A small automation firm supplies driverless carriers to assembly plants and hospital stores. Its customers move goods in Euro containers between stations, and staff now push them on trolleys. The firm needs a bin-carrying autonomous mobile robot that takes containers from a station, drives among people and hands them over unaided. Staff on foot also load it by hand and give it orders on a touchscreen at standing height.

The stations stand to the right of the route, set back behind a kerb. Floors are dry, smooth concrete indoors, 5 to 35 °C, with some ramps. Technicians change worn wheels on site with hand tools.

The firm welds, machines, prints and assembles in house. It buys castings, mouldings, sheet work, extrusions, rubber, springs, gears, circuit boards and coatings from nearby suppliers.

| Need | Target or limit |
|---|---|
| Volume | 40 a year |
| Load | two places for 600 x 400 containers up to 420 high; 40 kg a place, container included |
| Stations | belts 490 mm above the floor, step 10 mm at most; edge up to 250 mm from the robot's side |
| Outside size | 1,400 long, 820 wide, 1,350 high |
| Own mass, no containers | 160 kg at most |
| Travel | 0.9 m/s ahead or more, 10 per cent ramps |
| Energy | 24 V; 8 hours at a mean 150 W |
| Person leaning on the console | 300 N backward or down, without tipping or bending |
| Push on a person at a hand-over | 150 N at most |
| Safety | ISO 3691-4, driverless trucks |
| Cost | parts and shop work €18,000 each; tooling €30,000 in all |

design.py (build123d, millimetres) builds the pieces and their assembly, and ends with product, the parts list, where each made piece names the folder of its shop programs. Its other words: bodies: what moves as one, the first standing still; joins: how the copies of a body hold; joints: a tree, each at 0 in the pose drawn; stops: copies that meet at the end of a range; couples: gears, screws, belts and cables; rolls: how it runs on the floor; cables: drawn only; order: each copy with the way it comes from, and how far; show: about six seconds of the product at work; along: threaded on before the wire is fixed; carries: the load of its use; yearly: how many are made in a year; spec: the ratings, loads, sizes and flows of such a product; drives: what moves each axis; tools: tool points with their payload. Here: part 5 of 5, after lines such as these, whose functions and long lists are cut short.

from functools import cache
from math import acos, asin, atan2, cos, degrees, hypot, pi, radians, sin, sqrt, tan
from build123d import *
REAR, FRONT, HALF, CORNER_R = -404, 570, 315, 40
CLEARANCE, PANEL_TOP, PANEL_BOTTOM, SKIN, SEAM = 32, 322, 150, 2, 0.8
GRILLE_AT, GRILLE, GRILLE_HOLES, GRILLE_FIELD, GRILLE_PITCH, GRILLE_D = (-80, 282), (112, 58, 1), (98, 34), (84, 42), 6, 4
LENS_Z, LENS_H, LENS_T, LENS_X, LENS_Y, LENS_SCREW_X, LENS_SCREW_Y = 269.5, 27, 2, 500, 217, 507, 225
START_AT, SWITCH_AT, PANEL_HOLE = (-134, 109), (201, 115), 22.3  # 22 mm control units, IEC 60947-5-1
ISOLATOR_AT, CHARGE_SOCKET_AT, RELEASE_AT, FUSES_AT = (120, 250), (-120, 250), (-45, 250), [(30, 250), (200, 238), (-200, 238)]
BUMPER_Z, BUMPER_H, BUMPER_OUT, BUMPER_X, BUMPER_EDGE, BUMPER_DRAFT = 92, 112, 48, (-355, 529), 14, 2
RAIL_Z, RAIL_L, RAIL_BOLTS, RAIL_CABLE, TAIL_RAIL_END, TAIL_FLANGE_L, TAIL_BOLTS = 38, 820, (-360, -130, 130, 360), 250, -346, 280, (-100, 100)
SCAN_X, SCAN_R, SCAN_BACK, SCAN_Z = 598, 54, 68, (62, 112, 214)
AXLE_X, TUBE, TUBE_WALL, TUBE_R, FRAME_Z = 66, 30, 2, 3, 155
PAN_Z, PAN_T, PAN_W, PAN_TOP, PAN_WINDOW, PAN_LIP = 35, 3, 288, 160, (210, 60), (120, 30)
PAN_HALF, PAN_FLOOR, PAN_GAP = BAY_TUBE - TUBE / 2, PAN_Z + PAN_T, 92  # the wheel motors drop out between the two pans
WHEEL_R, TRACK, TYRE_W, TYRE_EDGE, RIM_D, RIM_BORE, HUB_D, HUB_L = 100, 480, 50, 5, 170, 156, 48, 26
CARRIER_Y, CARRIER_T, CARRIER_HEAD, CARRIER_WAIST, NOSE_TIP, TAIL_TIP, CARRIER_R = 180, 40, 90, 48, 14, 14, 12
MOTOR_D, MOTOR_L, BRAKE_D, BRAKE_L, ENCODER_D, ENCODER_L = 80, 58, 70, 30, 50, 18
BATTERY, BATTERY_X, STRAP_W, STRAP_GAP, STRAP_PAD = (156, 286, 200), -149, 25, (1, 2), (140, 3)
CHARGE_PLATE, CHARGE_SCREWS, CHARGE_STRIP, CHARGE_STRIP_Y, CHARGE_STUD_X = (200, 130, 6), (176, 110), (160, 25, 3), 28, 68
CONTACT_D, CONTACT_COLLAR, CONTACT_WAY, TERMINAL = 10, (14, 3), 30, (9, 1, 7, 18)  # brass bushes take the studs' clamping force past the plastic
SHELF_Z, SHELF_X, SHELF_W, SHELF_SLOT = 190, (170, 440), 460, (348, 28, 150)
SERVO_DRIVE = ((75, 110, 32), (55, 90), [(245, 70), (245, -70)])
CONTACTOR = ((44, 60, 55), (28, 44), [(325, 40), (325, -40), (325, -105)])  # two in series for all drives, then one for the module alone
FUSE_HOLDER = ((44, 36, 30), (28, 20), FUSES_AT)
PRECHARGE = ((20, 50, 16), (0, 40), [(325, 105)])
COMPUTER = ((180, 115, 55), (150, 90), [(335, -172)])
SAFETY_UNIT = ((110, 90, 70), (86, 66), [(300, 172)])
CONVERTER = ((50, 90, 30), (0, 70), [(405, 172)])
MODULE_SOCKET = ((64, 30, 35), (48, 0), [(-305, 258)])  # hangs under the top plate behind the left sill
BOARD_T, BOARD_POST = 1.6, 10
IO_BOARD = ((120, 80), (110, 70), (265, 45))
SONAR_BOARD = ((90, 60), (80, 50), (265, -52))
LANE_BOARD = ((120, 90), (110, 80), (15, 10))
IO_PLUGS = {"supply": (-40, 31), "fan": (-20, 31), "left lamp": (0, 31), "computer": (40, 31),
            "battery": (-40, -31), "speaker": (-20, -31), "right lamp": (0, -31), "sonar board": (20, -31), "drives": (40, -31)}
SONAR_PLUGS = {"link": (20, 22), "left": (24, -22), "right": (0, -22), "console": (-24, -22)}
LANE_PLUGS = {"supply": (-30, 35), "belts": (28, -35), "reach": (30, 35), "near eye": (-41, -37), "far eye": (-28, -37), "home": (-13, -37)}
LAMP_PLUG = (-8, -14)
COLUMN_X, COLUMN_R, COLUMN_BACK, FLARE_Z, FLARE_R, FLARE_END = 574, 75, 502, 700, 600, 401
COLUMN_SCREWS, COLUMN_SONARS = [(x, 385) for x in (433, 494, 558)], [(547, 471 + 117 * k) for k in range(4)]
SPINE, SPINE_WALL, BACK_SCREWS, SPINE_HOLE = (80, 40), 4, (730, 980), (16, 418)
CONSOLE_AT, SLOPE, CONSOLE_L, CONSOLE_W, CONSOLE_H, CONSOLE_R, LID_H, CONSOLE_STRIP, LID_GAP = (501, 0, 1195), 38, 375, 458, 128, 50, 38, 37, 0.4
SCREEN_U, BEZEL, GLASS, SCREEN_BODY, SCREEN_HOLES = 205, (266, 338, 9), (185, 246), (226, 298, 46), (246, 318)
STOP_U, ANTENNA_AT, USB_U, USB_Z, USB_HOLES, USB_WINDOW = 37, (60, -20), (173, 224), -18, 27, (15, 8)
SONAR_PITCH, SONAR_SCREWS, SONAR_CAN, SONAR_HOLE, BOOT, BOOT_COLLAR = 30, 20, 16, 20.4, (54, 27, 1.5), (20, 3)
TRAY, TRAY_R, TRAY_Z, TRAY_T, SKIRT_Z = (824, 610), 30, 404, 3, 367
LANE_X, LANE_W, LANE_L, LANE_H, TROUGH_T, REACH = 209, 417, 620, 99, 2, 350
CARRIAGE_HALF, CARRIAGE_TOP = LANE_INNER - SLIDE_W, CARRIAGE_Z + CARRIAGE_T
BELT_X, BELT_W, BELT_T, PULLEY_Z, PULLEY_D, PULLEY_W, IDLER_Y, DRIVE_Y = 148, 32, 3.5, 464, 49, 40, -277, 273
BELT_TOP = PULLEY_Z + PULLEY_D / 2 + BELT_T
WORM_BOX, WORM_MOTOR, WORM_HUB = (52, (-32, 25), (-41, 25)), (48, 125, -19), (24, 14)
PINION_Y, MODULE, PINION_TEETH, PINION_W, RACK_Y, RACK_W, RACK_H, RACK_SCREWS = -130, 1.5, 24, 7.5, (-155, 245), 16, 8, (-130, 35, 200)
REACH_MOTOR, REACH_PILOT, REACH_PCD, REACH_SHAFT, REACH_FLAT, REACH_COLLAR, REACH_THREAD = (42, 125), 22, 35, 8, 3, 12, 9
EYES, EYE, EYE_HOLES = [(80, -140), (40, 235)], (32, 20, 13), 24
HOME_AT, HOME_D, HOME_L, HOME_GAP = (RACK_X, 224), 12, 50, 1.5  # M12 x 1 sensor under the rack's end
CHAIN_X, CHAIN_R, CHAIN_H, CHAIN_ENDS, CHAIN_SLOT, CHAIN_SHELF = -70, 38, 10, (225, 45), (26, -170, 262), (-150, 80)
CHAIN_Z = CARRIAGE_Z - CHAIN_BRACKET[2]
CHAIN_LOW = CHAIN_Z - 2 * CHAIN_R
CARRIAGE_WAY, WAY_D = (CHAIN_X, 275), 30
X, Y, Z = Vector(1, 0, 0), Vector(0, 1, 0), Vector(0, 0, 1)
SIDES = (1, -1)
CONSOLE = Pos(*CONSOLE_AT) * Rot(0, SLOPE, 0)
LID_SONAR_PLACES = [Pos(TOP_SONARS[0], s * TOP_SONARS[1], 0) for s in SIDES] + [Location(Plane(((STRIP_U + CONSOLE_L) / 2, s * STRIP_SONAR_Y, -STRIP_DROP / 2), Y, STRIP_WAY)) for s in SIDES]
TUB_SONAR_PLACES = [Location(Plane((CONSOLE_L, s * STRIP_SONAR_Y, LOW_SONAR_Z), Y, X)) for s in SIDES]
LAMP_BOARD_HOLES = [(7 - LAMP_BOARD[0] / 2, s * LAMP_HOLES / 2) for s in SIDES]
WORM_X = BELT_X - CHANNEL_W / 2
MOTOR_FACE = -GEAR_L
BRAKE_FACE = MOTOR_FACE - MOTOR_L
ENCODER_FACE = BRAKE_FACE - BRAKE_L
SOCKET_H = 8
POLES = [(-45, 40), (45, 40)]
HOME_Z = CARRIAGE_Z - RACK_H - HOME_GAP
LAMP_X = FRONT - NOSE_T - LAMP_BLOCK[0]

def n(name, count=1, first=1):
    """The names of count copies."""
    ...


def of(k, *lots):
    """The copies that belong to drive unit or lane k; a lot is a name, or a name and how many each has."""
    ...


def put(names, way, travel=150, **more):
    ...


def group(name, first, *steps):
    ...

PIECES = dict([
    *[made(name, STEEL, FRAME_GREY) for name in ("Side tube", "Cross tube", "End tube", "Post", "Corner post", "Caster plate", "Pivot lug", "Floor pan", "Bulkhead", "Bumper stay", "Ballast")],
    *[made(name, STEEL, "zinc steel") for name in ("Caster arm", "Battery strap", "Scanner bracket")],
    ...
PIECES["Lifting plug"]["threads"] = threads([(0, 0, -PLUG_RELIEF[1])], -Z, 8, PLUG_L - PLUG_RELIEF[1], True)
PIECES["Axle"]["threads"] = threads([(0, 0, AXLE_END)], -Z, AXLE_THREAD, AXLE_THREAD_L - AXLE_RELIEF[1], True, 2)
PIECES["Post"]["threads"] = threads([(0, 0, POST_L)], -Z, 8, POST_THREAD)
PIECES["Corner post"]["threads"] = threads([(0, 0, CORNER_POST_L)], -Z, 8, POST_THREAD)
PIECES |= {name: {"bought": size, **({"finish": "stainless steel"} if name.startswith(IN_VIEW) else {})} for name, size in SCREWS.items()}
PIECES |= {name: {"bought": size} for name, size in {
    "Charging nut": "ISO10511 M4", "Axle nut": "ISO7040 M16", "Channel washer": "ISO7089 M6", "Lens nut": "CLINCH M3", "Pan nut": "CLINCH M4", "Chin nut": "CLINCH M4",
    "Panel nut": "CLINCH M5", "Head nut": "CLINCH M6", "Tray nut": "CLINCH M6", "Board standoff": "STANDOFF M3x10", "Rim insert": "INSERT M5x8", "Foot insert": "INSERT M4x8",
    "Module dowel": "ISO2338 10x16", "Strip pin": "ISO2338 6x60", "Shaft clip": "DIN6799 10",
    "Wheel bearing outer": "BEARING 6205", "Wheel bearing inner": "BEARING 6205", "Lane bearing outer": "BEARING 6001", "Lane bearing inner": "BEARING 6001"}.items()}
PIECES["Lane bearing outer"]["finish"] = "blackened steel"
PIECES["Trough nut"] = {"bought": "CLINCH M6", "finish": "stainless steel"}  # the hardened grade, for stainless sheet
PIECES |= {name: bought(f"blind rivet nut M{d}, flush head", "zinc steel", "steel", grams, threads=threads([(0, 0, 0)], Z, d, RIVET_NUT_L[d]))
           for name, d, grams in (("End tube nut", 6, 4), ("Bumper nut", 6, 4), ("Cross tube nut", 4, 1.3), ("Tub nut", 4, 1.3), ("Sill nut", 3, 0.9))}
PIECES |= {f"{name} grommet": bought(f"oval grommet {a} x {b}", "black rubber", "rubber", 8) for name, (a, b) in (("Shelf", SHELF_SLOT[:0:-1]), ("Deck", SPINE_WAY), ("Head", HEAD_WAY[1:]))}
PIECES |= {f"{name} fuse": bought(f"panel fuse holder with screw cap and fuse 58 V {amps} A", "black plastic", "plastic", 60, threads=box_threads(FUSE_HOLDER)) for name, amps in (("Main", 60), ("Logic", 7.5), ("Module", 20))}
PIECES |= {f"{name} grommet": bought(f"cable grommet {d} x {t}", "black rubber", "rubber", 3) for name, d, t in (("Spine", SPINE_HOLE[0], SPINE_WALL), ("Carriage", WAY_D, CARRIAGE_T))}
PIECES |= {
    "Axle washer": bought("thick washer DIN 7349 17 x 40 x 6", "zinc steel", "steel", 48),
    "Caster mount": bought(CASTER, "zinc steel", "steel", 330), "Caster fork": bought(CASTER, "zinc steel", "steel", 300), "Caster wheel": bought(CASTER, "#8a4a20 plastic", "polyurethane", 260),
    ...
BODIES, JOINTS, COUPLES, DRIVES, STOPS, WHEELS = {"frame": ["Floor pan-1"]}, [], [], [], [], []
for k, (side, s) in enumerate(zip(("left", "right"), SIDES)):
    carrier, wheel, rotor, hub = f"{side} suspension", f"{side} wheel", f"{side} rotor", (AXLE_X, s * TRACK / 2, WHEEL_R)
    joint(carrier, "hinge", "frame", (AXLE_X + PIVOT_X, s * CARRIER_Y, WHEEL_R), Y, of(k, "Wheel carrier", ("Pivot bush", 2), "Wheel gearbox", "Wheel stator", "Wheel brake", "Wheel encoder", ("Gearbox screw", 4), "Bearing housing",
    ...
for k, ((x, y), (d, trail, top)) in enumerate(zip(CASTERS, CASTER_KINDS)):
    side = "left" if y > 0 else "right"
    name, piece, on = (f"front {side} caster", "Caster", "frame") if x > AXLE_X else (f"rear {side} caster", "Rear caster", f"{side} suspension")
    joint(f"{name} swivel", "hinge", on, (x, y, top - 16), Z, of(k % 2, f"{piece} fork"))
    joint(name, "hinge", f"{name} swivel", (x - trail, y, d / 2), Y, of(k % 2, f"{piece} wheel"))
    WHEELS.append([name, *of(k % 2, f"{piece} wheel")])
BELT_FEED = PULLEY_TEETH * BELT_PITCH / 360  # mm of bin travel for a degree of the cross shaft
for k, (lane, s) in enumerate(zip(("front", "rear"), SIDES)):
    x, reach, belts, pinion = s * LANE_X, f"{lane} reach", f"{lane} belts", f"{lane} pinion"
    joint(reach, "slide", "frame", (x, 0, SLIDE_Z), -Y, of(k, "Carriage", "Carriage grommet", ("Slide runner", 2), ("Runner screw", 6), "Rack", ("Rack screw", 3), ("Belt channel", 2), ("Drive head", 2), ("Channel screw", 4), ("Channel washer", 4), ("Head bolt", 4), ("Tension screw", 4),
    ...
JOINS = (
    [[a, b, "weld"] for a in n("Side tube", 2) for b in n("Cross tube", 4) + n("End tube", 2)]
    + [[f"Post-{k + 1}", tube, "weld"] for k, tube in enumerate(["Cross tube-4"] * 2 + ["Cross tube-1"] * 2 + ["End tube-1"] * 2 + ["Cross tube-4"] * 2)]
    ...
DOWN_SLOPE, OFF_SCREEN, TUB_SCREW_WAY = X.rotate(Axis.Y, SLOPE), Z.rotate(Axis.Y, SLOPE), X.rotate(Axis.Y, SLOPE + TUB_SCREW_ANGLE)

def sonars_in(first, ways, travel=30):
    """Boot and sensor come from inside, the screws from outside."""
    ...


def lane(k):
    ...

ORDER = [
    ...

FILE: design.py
    *[step for k, (s, panel, unit) in enumerate(((1, "Left panel-1", "Fan-1"), (-1, "Right panel-1", "Speaker-1"))) for step in (
        group(f"panel {k + 1}", panel, put(of(k, ("Sill tab", 2)), Y * -s, 80), put(of(k, ("Panel nut", 6)), -Z, 30), put(of(k, "Lens nut"), Y * -s, 20), put(unit, Y * -s, 80), put(of(k, "Grille"), Y * s, 20), put(of(k, ("Grille screw", 4)), Y * s, 20)),
        put(f"@panel {k + 1}", Y * s))],
    group("rear panel", "Rear panel-1", put(n("Panel nut", 3, 13), -Z, 30), put(["Isolator-1", "Main fuse-1", "Logic fuse-1", "Module fuse-1"], X, 80), put(n("Fuse screw", 6), -X, 20), put("Ring nut-3", -X, 40),
          put(["Charging socket-1", "Brake release-1"], -X, 50), put(["Ring nut-4", "Ring nut-6"], X, 50)),
    put(n("Panel spacer", 2), -X, 80), put("@rear panel", -X), put(n("Rear panel bolt", 2), -X, 120), put(n("Cover screw", 15), Z, 30),
    group("spine", "Column shoe-1", put("Spine-1", Z, 80), put("Column head-1", OFF_SCREEN, 60), put(n("Head nut", 4), -OFF_SCREEN, 30)), put("@spine", Z, 30), put("Spine grommet-1", Y, 20), put("Spine grommet-2", -Y, 20), put("Deck grommet-1", -Z, 40), put(n("Post bolt", 2) + n("Shoe bolt", 2), Z, 100),
    group("column", "Column shell-1", *sonars_in(1, [Y] * 4 + [-Y] * 4)), put("@column", X, 260), put(n("Column screw", 4), Y, 30), put(n("Column screw", 4, 5), -Y, 30), put("Column back-1", -X, 100), put(n("Back screw", 2), -X, 30),
    group("foot", "Foot cover-1", put(n("Foot block", 2), -Z, 40), put(n("Foot insert", 2), -Z, 20)), put("@foot", Z, path=[[0, 0, 10], [280, 0, 0]]), put(n("Foot screw", 2), -Z, 30),
    group("nose", "Nose-1", put("Nose rim-1", Z, 30), put(n("Rim insert", 6), Z, 20), put(n("Lamp block", 2), -X, 60), put("Scanner guard-1", -Z), put(n("Guard cleat", 2), Z, 30), put(n("Guard screw", 2), -Z, 20), put(n("Lamp board", 2), -X, 60), put(n("Lamp screw", 4), -X, 60),
          put(["Start button-1", "Main switch-1"], X), put(n("Ring nut", 2), -X, 60)),
    put("@nose", X, 170), put(n("Cover screw", 6, 16), Z, 30), put(n("Chin screw", 2), -Z, 50),
    *[step for k, s in enumerate(SIDES) for step in (put(of(k, "Lamp lens"), Y * s, 120), put(of(k, "Lens screw"), Y * s, 80))], put(n("Lens nose screw", 2), X, 130),
    # The module is built and wired on the bench, where its boards, sensors and chains lie open from below.
    group("module", "Tray plate-1", put(["Tray rail-1", "Right tray rail-1"], -Z, 30), put("Tray end-1", X, 80), put("Tray end-2", -X, 80), put(n("Tray skirt", 2) + n("Chain shelf", 2), -Z, 80), put(n("Tray nut", 4), -Z, 80),
          put(n("Board standoff", 8, 9), Z, 20), put(n("Lane board", 2), -Z, 80), put(n("Board screw", 8, 9), -Z, 80), put(n("Chain anchor", 2), -X, 40), put(n("Chain screw", 2, 3) + n("Chain screw", 2, 7), -Z, 20), *lane(0), *lane(1)),
    # It is lowered on, bolted down from above and plugged in through the left sill's opening; then the sills close the body.
    put("@module", Z, path=[[0, 0, 80], [-900, 0, 0]]), put(n("Module bolt", 4), Z, 180),
    *[step for k, s in enumerate(SIDES) for step in (put(of(k, "Sill"), Y * s, 80), put(of(k, ("Sill screw", 2), ("Sill foot screw", 2)), Y * s, 80))],
    group("tub", "Console tub-1", put("Console rib-1", OFF_SCREEN), put("Console cheek-1", Y, 20), put("Console cheek-2", -Y, 20), put(n("Tub nut", 2), TUB_SCREW_WAY, 20), put(n("Tub screw", 2), TUB_SCREW_WAY, 20),
          *sonars_in(13, [DOWN_SLOPE] * 2)), put("@tub", OFF_SCREEN), put(n("Console bolt", 4) + ["Head grommet-1"], OFF_SCREEN),
    group("lid", "Console lid-1", put(n("Console tab", 10), -OFF_SCREEN, 30), put(["Touchscreen-1", "Touch glass-1"], OFF_SCREEN, 70), put(n("Screen screw", 4), -OFF_SCREEN, 70), *sonars_in(9, [OFF_SCREEN] * 2 + [X] * 2, 15),
          put(["Stop button-1", "Stop head-1"], OFF_SCREEN, 70), put("Ring nut-5", -OFF_SCREEN, 70), put("Antenna-1", -DOWN_SLOPE, 30), put("Antenna nut-1", DOWN_SLOPE, 30), put(n("USB socket", 2), Y, 20), put(n("USB screw", 4), -Y, 20)),
    put("@lid", OFF_SCREEN, 80), put(n("Console screw", 2), Y, 20), put(n("Console screw", 2, 3), -Y, 20), put(n("Console screw", 4, 5), DOWN_SLOPE, 20), put(n("Console screw", 2, 9), -DOWN_SLOPE, 20),
    put(n("Tall bin", 2), -Y, 700), put("Low bin-1", Z, 300),
]


def cable(d, colour, *way, on="frame", start=None):
    """A cable along way: points, and moves such as "z 290, x 310 y 60". Its corners are bent on a little over three diameters.
    on: the body that carries it; start: another body, which holds its first end."""
    corners = []
    for item in way:
        for move in item.split(",") if isinstance(item, str) else [item]:
            if isinstance(move, str):
                goal = dict(zip(move.split()[::2], map(float, move.split()[1::2])))
                move = [goal.get(axis, value) for axis, value in zip("xyz", corners[-1])]
            if not corners or (Vector(*move) - corners[-1]).length > 0.01:
                corners.append(Vector(*move))
    legs = [(b - a).normalized() for a, b in zip(corners, corners[1:])]
    points = [(corners[0], legs[0])]
    for corner, a, b in zip(corners[1:], legs, legs[1:]):
        run = 3.2 * d * tan(radians(a.get_angle(b)) / 2)
        points += [(corner - a * run, a), (corner + b * run, b)]
    points.append((corners[-1], legs[-1]))
    return {"d": d, "finish": f"{colour} rubber", "through": [[on if k else start or on, [round(v, 2) for v in p], [round(v, 4) for v in way]] for k, (p, way) in enumerate(points)]}


def onto(point):
    """The last two moves, to a socket that faces up or down."""
    return f"x {point[0]} y {point[1]}, z {point[2]}"


def socket(unit, z, x, y, k=0):
    return unit[2][k][0] + x, unit[2][k][1] + y, z + unit[0][2] + SOCKET_H


def battery(x, y):
    return BATTERY_X + x, y, PAN_FLOOR + BATTERY[2] + SOCKET_H


def servo(k, x, y):
    return socket(SERVO_DRIVE, PAN_FLOOR, x, SIDES[k] * y, k)


def contactor(k, x, y):
    return socket(CONTACTOR, PAN_FLOOR, x, y, k)


def computer(y, x=0):
    return socket(COMPUTER, SHELF_Z + SKIN, 68 + x, y)


def safety(x, side):
    return socket(SAFETY_UNIT, SHELF_Z + SKIN, x, 34 * side)


def converter(x, side):
    return socket(CONVERTER, SHELF_Z + SKIN, x, 34 * side)


def module(x, y):
    """On the module's connector, which faces down."""
    return MODULE_SOCKET[2][0][0] + x, MODULE_SOCKET[2][0][1] + y, PANEL_TOP - MODULE_SOCKET[0][2] - SOCKET_H


def fuse(k, side, z=0):
    return REAR + SKIN + FUSE_HOLDER[0][2] + SOCKET_H, FUSES_AT[k][0] + 12 * side, FUSES_AT[k][1] + z


def precharge(side):
    return socket(PRECHARGE, PAN_FLOOR, 0, 14 * side)


def plug(board, at):
    return board[2][0] + at[0], board[2][1] + at[1], SHELF_Z + BOARD_POST + BOARD_T


def io(name):
    return plug(IO_BOARD, IO_PLUGS[name])


def lane_plug(s, name):
    return s * LANE_X + LANE_BOARD[2][0] + LANE_PLUGS[name][0], LANE_BOARD[2][1] - LANE_PLUGS[name][1], TRAY_Z - BOARD_POST - BOARD_T


def within(place, *points):
    return [tuple((place * Pos(*p)).position) for p in points]


def wheel_cables(k, s):
    """Motor, brake and encoder: each rises in a loop that takes up the rocker's swing."""
    plugs = ((7, "orange", (MOTOR_FACE + BRAKE_FACE) / 2, MOTOR_D / 2 + 12), (4, "black", BRAKE_FACE - 10, BRAKE_D / 2 + 8), (5, "green", ENCODER_FACE - ENCODER_L / 2, ENCODER_D / 2 + 8))
    return [cable(d, colour, (AXLE_X, s * (CARRIER_Y + y), WHEEL_R + z), "z 215, x 140, z 105", onto(servo(k, -24, max(CARRIER_Y + y, 32) - 70)), start=f"{('left', 'right')[k]} suspension") for d, colour, y, z in plugs]


def lane_cables(lane, s):
    """The carriage's three cables are tied to both brackets of the energy chain."""
    x, on, (moving, fixed) = s * LANE_X, f"{lane} reach", CHAIN_ENDS
    lead = lambda k: (x + CHAIN_X + 6 * k, moving, CHAIN_Z)
    tail = lambda k: (x + CHAIN_X + 6 * k, fixed, CHAIN_LOW)
    motor = (x + WORM_X - WORM_BOX[0] / 2, DRIVE_Y + WORM_BOX[1][0] - WORM_MOTOR[1], PULLEY_Z + WORM_MOTOR[2])
    (a, b), (c, e), eye = *EYES, CARRIAGE_TOP + EYE[2] - 1
    bend = [(on, moving, CHAIN_Z, -Y), ("frame", fixed, CHAIN_Z, -Y), ("frame", fixed - CHAIN_R, CHAIN_Z - CHAIN_R, -Z), ("frame", fixed, CHAIN_LOW, Y)]
    return [
        {"d": CHAIN_H, "finish": "black plastic", "through": [[body, [x + CHAIN_X, y, z], list(way)] for body, y, z, way in bend]},
        cable(5, "black", lead(0), f"y {CARRIAGE_WAY[1] + 2}, z {motor[2]}, y 85, x {motor[0]}", motor, on=on),
        cable(3, "grey", lead(-1), f"y {CARRIAGE_WAY[1] - 3}, z {eye}, y -110, x {x + a}", (x + a, b + EYE[1] / 2, eye), on=on),
        cable(3, "grey", lead(1), f"y {CARRIAGE_WAY[1] - 3}, z {eye}, y {e}", (x + c - EYE[0] / 2, e, eye), on=on),
        cable(5, "black", tail(0), f"y 118, x {lane_plug(s, 'belts')[0]}", onto(lane_plug(s, "belts"))),
        cable(3, "grey", tail(-1), f"y 95, z 360, x {lane_plug(s, 'near eye')[0]}", onto(lane_plug(s, "near eye"))),
        cable(3, "grey", tail(1), f"y 102, x {lane_plug(s, 'far eye')[0]}", onto(lane_plug(s, "far eye"))),
        cable(4, "yellow", (x + HOME_AT[0], HOME_AT[1], HOME_Z - HOME_L), "z 343", onto(lane_plug(s, "home"))),
        cable(5, "black", (x, PINION_Y + REACH_MOTOR[0] / 2 - 3, TRAY_Z - REACH_MOTOR[1] + 15), "y -80, z 350", onto(lane_plug(s, "reach"))),
        cable(7, "black", module(20, 5 * s), f"z {250 - 4 * s}, x {-262 + 6 * s} y 200, z 324" + ", x -180 y 170, x 175" * (s > 0), onto(lane_plug(s, "supply"))),
    ]


def column_cables(s, name):
    """The four pairs on one side of the column, in a chain."""
    (x, low), y, half = COLUMN_SONARS[0], s * (COLUMN_R - SKIN - BOOT[2] - 4.5), BOOT[0] / 2
    return [cable(4, "grey", plug(SONAR_BOARD, SONAR_PLUGS[name]), f"z {290 - 3 * s}, x 470 y {5 * s}, x {x}, z {SPINE_HOLE[1]}, y {y}, z {low - half}"),
            *[cable(4, "grey", (x, y, a + half), (x, y, b - half)) for (_, a), (_, b) in zip(COLUMN_SONARS, COLUMN_SONARS[1:])]]


def sonar_plug(place, side, out=0):
    return within(CONSOLE * place, (side * SONAR_PITCH / 2, 0, -SKIN - BOOT[2] - 9 - out))[0]


def console_chain():
    (top_l, top_r, strip_l, strip_r), (low_l, low_r) = LID_SONAR_PLACES, TUB_SONAR_PLACES
    hops = [(low_r, -1, strip_r, 1, 28, 24), (strip_r, -1, top_r, 1, 20, 44), (top_r, -1, top_l, -1, 48, 48), (top_l, 1, strip_l, 1, 44, 20), (strip_l, -1, low_l, 1, 24, 28)]
    return [cable(3, "grey", sonar_plug(a, i), sonar_plug(a, i, u), sonar_plug(b, j, v), sonar_plug(b, j)) for a, i, b, j, u, v in hops]


def lamp(s):
    return LAMP_X - BOARD_T, s * (LENS_SCREW_Y - LAMP_BOARD_HOLES[0][0] + LAMP_PLUG[0]), LENS_Z + s * LAMP_PLUG[1]

ISOLATOR_X, KEY_X, TERMINAL_Z = REAR + SKIN + 45, REAR + 36, PAN_Z + CONTACT_COLLAR[1] + TERMINAL[3]
SCANNER_PLUG, FAN_X, FAN_Y = (SCAN_X - 40, SCAN_Z[2] + SOCKET_H), GRILLE_AT[0] + GRILLE[0] / 2 - 2, HALF - SKIN - 6

# Supply rails
#   Battery, 24 V 60 A: pack, 60 A fuse, isolator; 10 mm2 cores, 6 mm2 on the short links. Charged at 25 A from the floor strips or the socket, each on a port of its own that stays dead while the other charges.
#   Drives, 24 V 20 A, 44 A peak: isolator, two main contactors in series, both servo drives, and back to the pack's minus. One closes first and charges the drives through the 22 ohm across the other, which follows a second later.
#   Module, 24 V 8 A, 9 A peak: main contactors, module contactor, 20 A fuse, module connector, the motor bridges of both lane boards, and back to the pack's minus; 4 mm2.
#   Logic, 24 V 5 A: isolator, 7.5 A fuse, main switch, converter, and back to the pack's minus; 1.5 mm2. The converter feeds computer, safety controller, IO board (which makes 5 V 1 A for the ultrasonic chains and the speaker)
#     and the logic of servo drives and lane boards, so every encoder counts on through a stop. With the main switch off all of these are dead and the contactors are open.
#   Brake release, 24 V 1.2 A: from the 7.5 A fuse, ahead of the main switch, through the key switch to the release inputs of both servo drives and both lane boards. It lifts the wheel brakes and the reach brakes
#     with every contactor open and the logic dead, so the robot and either carriage can be pushed by hand. Its break contact lies in the stop circuit.
#     A pushed carriage's motor feeds the open module rail; suppressor diodes on both lane boards clamp it.
#   Red and black single cores are plus and minus; every other cable holds its own return. The ties that bind them to the frame are left off
# Loads and inputs
#   Wheel motor (10 A, 22 A peak), brake (0.4 A) and encoder: their servo drive, by one cable each. The encoders' second channel goes on to the safety controller with the safe-stop pair.
#   Belt motor (2.4 A, 2.7 A peak) with its Hall sensors, reach motor (1.6 A, 1.8 A peak) with its brake and encoder, two bin sensors: their lane board, by one cable each.
#   Module contactor: the safety controller, which closes it at the computer's request, and only while both wheels stand with their torque off and their brakes set. So no belt or carriage can move while the robot drives.
#     If its mirror contact shows it stuck, the main contactors drop.
#   Home switch: its lane board, which takes the reach's zero from it and passes both its outputs on to the safety controller. The wheels get torque only while both carriages are in and the module contactor is open.
#     If both read out, the module contactor drops; it then closes only while the start button is held down, for the lanes to draw in.
#   Scanner outputs: the safety controller, which drops the module contactor at once, has the drives ramp down under power, watches their speed, and then takes the torque off and sets the brakes. The main contactors stay closed.
#   Stop button, brake release and three switching strips: the safety controller, which drops the module contactor at once, gives the same ramp 1.2 s at most, and then drops both main contactors. The start button resets it.
#   Safe speed: the safety controller, from the encoders' second channel; overspeed stops the robot as the stop button does. A stop takes 0.05 s to begin and ramps at 1 m/s2.
#     Ahead, where the scanner looks, the limit is 1 m/s, and the stop 550 mm. Astern only the strip guards, so the limit is 0.2 m/s: the stop takes 30 of the rear bumper's 54 mm.
#     Turning is limited to 18 degrees a second, which swings either end sideways at 0.15 m/s: the stop takes 19 of a side bumper's 42 mm.
#   Fan, speaker, two lamp boards and the pack's monitor: the IO board. Fourteen ultrasonic pairs: the sonar board, in three chains.
#   Touchscreen with its two USB sockets, antenna and scanner data: the computer. CAN runs from the computer to the safety controller, IO board, sonar board, servo drives and lane boards.
#     The bus ends in 120 ohm on the sonar board and on the front lane's board, whose jumper is closed; the rear lane's stays open.
CABLES = [
    # Battery and charging
    cable(7, "red", battery(*POLES[0]), "z 300, x -290, y 18 z 250", fuse(0, -1)),
    cable(7, "red", fuse(0, 1), "x -325, y 105", (ISOLATOR_X, 105, 250)),
    cable(7, "red", (ISOLATOR_X, 135, 262), "x -310, y 236, x 325, z 130", onto(contactor(0, 0, 18))),
    cable(7, "black", battery(45, 44), "z 290, y 238, x 226, x 255 y 256 z 262, z 125, y 130", onto(servo(0, 24, 4))),
    *[cable(6, colour, (AXLE_X - CHARGE_STUD_X - TERMINAL[0], s * CHARGE_STRIP_Y, TERMINAL_Z), f"z {280 + 4 * s}, x -60 y {8 * s - 14}, x -150", onto(battery(-45, 4 * s - 28))) for s, colour in zip(SIDES, ("red", "black"))],
    cable(8, "black", (REAR + 36, *CHARGE_SOCKET_AT), "x -300, z 305", onto(battery(-45, -52))),
    # Drives
    cable(7, "red", contactor(0, 0, -18), "z 126", onto(contactor(1, 0, 14))),
    cable(7, "red", contactor(1, -3, -18), "z 130", onto(servo(1, 24, -12))),
    cable(6, "red", servo(1, 24, -24), "z 115", onto(servo(0, 24, -24))),
    cable(6, "black", servo(0, 24, -36), "z 103", onto(servo(1, 24, -36))),
    cable(3, "red", contactor(0, 5, 23), "z 112", onto(precharge(-1))),
    cable(3, "red", contactor(0, -5, -13), "z 112, x 296, y 119", onto(precharge(1))),
    cable(6, "red", contactor(1, 4, -21), "z 122", onto(contactor(2, 4, -18))),
    cable(6, "red", contactor(2, -4, 18), "z 140, x 348 y -20 z 168, z 264, x 232 y -104, x 150 y -236, x -270, x -320 y -212 z 238", fuse(2, -1)),
    cable(5, "red", fuse(2, 1), f"x {module(-22, -6)[0]}, z 204", onto(module(-22, -6))),
    cable(5, "black", battery(41, 36), "z 296, y 170, x -230, x -290 y 190 z 225, x -317 y 252", onto(module(-12, -6))),
    *wheel_cables(0, 1), *wheel_cables(1, -1),
    *lane_cables("front", 1), *lane_cables("rear", -1),
    # Logic
    cable(6, "red", (ISOLATOR_X, 135, 238), "x -336, y 188", fuse(1, -1)),
    cable(4, "red", fuse(1, 1), "x -300, x -260 y 224, x -200, x -150 z 280, x 360, x 440 y 130, x 470 y 116, z 119, x 505", f"y {SWITCH_AT[0]}", (FRONT - 36, SWITCH_AT[0], 119)),
    cable(4, "red", (FRONT - 36, SWITCH_AT[0], 111), "x 505, y 108, x 476, z 270, x 440 y 234, x 399", onto(converter(-6, 1))),
    cable(4, "black", battery(49, 36), "z 275, x -60, x -20 y 110, x 140 z 300, x 175 y 218 z 314, x 290, x 320 y 222 z 306, x 370", onto(converter(6, 1))),
    cable(5, "black", converter(-5, -1), "z 299", onto(computer(40, -6))),
    cable(4, "black", converter(0, -1), "z 298, x 380 y 160", onto(safety(42, -1))),
    cable(4, "black", converter(10, -1), "z 260, y 108, x 225", onto(io("supply"))),
    cable(4, "violet", computer(40, 6), "z 277, y 76", onto(io("computer"))),
    cable(4, "violet", io("drives"), "z 235, x 349, z 150, x 300 y 100 z 140", onto(servo(0, 29, 26))),
    cable(4, "violet", servo(0, 20, 20), "z 100, x 245 z 120, z 145, y -50", onto(servo(1, 20, 20))),
    cable(4, "violet", computer(28, -6), "z 312, x 300 y -100, x 160 y 100, x 150 y 160, x 110 y 240 z 297, x 70 y 265 z 258, x -200, x -230 y 270 z 236", f"x {module(-22, 6)[0]} y 264", onto(module(-22, 6))),
    cable(4, "black", converter(-10, -1), "z 258, x 366, y 270, x 100, x -200 y 276 z 250, x -230 z 244", onto(module(-8, 6))),
    cable(4, "black", converter(5, -1), "z 252, y 86, x 346 y 65, z 160, x 300 y 112, z 120", onto(servo(0, 20, 34))),
    cable(4, "grey", servo(0, -18, -36), "z 120", onto(servo(1, -18, -36))),
    # Brake release
    cable(3, "red", fuse(1, 1, -5), "x -345, z 208", f"y {RELEASE_AT[0]}, z {RELEASE_AT[1] - 5}", (KEY_X, RELEASE_AT[0], RELEASE_AT[1] - 5)),
    cable(4, "grey", (KEY_X, RELEASE_AT[0] - 4, RELEASE_AT[1] + 3), "x -345, y -90 z 270, y -160, x 100, x 152 y -99 z 253, z 114", onto(servo(1, -24, 30))),
    cable(3, "red", (KEY_X, RELEASE_AT[0], RELEASE_AT[1] + 7), f"x -352, z 290, y 215, x {module(4, -6)[0]}, z 250", onto(module(4, -6))),
    cable(4, "yellow", (KEY_X, RELEASE_AT[0] + 4, RELEASE_AT[1] + 3), "x -340, z 312, y 186, x 100, x 140 z 290, x 252", onto(safety(-30, 1))),
    cable(4, "violet", io("sonar board"), "z 225", onto(plug(SONAR_BOARD, SONAR_PLUGS["link"]))),
    cable(4, "grey", battery(45, -40), "z 270, x 180", onto(io("battery"))),
    # Stop circuit
    *[cable(4, "yellow", safety(30 - 8 * k, -1), f"z {290 + 6 * k}, y 115, x {356 - 16 * k} y {60 - 20 * k}, z 160", f"x 339 y {40 * s} z 125", contactor(k, 14, 0)) for k, s in enumerate(SIDES)],
    cable(4, "yellow", safety(-8, -1), "z 292, y 20, x 354 y -36, z 160, x 339 y -105 z 135", contactor(2, 14, 0)),
    cable(4, "violet", safety(-24, -1), "z 286, y -80", onto(computer(28, 6))),
    cable(4, "yellow", safety(-20, 1), "z 290, y 262, z 145", onto(servo(0, 29, 40))),
    cable(4, "yellow", safety(-8, 1), "z 290, y 262, z 178, y -60", onto(servo(1, 28, 40))),
    cable(4, "yellow", safety(4, 1), "z 284, y 276, x 100, x -200 y 282 z 262, x -230 z 252", onto(module(4, 6))),
    cable(4, "yellow", safety(16, 1), "z 296, y 280, z 205, y 255 z 180, z 92", (AXLE_X + RAIL_CABLE, HALF, BUMPER_Z)),
    cable(4, "yellow", safety(16, -1), "z 304, y -255, z 92", (AXLE_X + RAIL_CABLE, -HALF, BUMPER_Z)),
    cable(4, "yellow", safety(-40, 1), "z 304, y 232, x -150, x -230 y 0 z 316, x -320, z 92", (REAR, 0, BUMPER_Z)),
    cable(4, "yellow", safety(4, -1), "z 314, y 105, x 456 y -100, z 109, x 490 y -134", (FRONT - 36, *START_AT)),
    cable(6, "yellow", safety(42, 1), "z 306, x 440 y 110, x 510 y 90", onto((SCANNER_PLUG[0], 12, SCANNER_PLUG[1]))),
    cable(5, "yellow", safety(30, 1), "z 316, y 240, x 440, y 60, x 485 y 0 z 300, x 526, z 1000", *within(CONSOLE, (120, 0, -85), (STOP_U, 0, -85), (STOP_U, 0, -50))),
    # Scanner and console
    cable(5, "blue", computer(16, 6), "z 276, x 480 y -90", onto((SCANNER_PLUG[0], -12, SCANNER_PLUG[1]))),
    cable(8, "black", computer(0), "z 292, x 470 y -130, x 540 y -70, x 562 y 0, z 990", *within(CONSOLE, (170, 0, -75), (170, 0, -SCREEN_BODY[2]))),
    cable(3, "black", computer(-30), "z 304, x 460 y -140, x 490 y -20, x 536 y -8, z 1022", *within(CONSOLE, (150, 60, -70), (50, 60, -70), (50, *ANTENNA_AT), (20, *ANTENNA_AT))),
    *[cable(4, "black", *within(CONSOLE, (u, -SCREEN_BODY[1] / 2, USB_Z), (u, SKIN + 26 - CONSOLE_W / 2, USB_Z))) for u in USB_U],
    # Ultrasonic chains
    *column_cables(1, "left"), *column_cables(-1, "right"),
    cable(3, "grey", plug(SONAR_BOARD, SONAR_PLUGS["console"]), "z 281, y -30, x 480, x 536 y 9, z 1022", *within(CONSOLE, (190, 60, -84), (300, -121, -84)), sonar_plug(TUB_SONAR_PLACES[1], 1, 30), sonar_plug(TUB_SONAR_PLACES[1], 1)),
    *console_chain(),
    # Lamps, fan and speaker
    cable(4, "grey", io("left lamp"), "z 245, y 118, x 455", f"y {lamp(1)[1]} z {lamp(1)[2]}", lamp(1)),
    cable(4, "grey", io("right lamp"), "z 245, y -30, x 310, y -100, x 455", f"y {lamp(-1)[1]} z {lamp(-1)[2]}", lamp(-1)),
    cable(3, "grey", io("fan"), "z 272, x 170, y 275, x 30, x 0 y 307 z 282", (FAN_X, FAN_Y, GRILLE_AT[1])),
    cable(3, "grey", io("speaker"), "z 282, x 170, y -275, x 30, x 0 y -307", (FAN_X, -FAN_Y, GRILLE_AT[1])),
]

product = {
    "name": "Bin-carrying autonomous mobile robot",
    "yearly": 40,
    "pieces": PIECES, "bodies": BODIES, "joins": JOINS, "joints": JOINTS, "stops": STOPS, "couples": COUPLES, "drives": DRIVES,
    "rolls": {"along": [1, 0, 0], "wheels": WHEELS},
    "tools": [{"on": f"Carriage-{k + 1}", "at": [s * LANE_X, 0, BELT_TOP], "payload_kg": 40} for k, s in enumerate(SIDES)],
    "cables": CABLES,
    "order": ORDER,
    "show": [
        {"move": {"roll": 400}, "seconds": 1.3},
        *[{"move": move, "seconds": seconds} for lane in ("front", "rear") for move, seconds in (
            ({f"{lane} reach": REACH}, 0.8), ({f"{lane} belts": 200 / BELT_FEED, f"{lane} load": 200}, 0.4), ({f"{lane} belts": 0, f"{lane} load": 0}, 0.4), ({f"{lane} reach": 0}, 0.8))],
        {"move": {"roll": 800}, "seconds": 1.3},
    ],
    "carries": [{"on": of(k, ("Slide strip", 2)), "newtons": 400} for k in (0, 1)],
    "spec": {"size": [1245, 734, 1215], "grams": 137900, "volts": 24, "watts": 150, "run_hours": 8,
             "loads": [{"on": "Console tub-1", "newtons": 300, "way": way} for way in ([-1, 0, 0], [0, 0, -1])]},
}
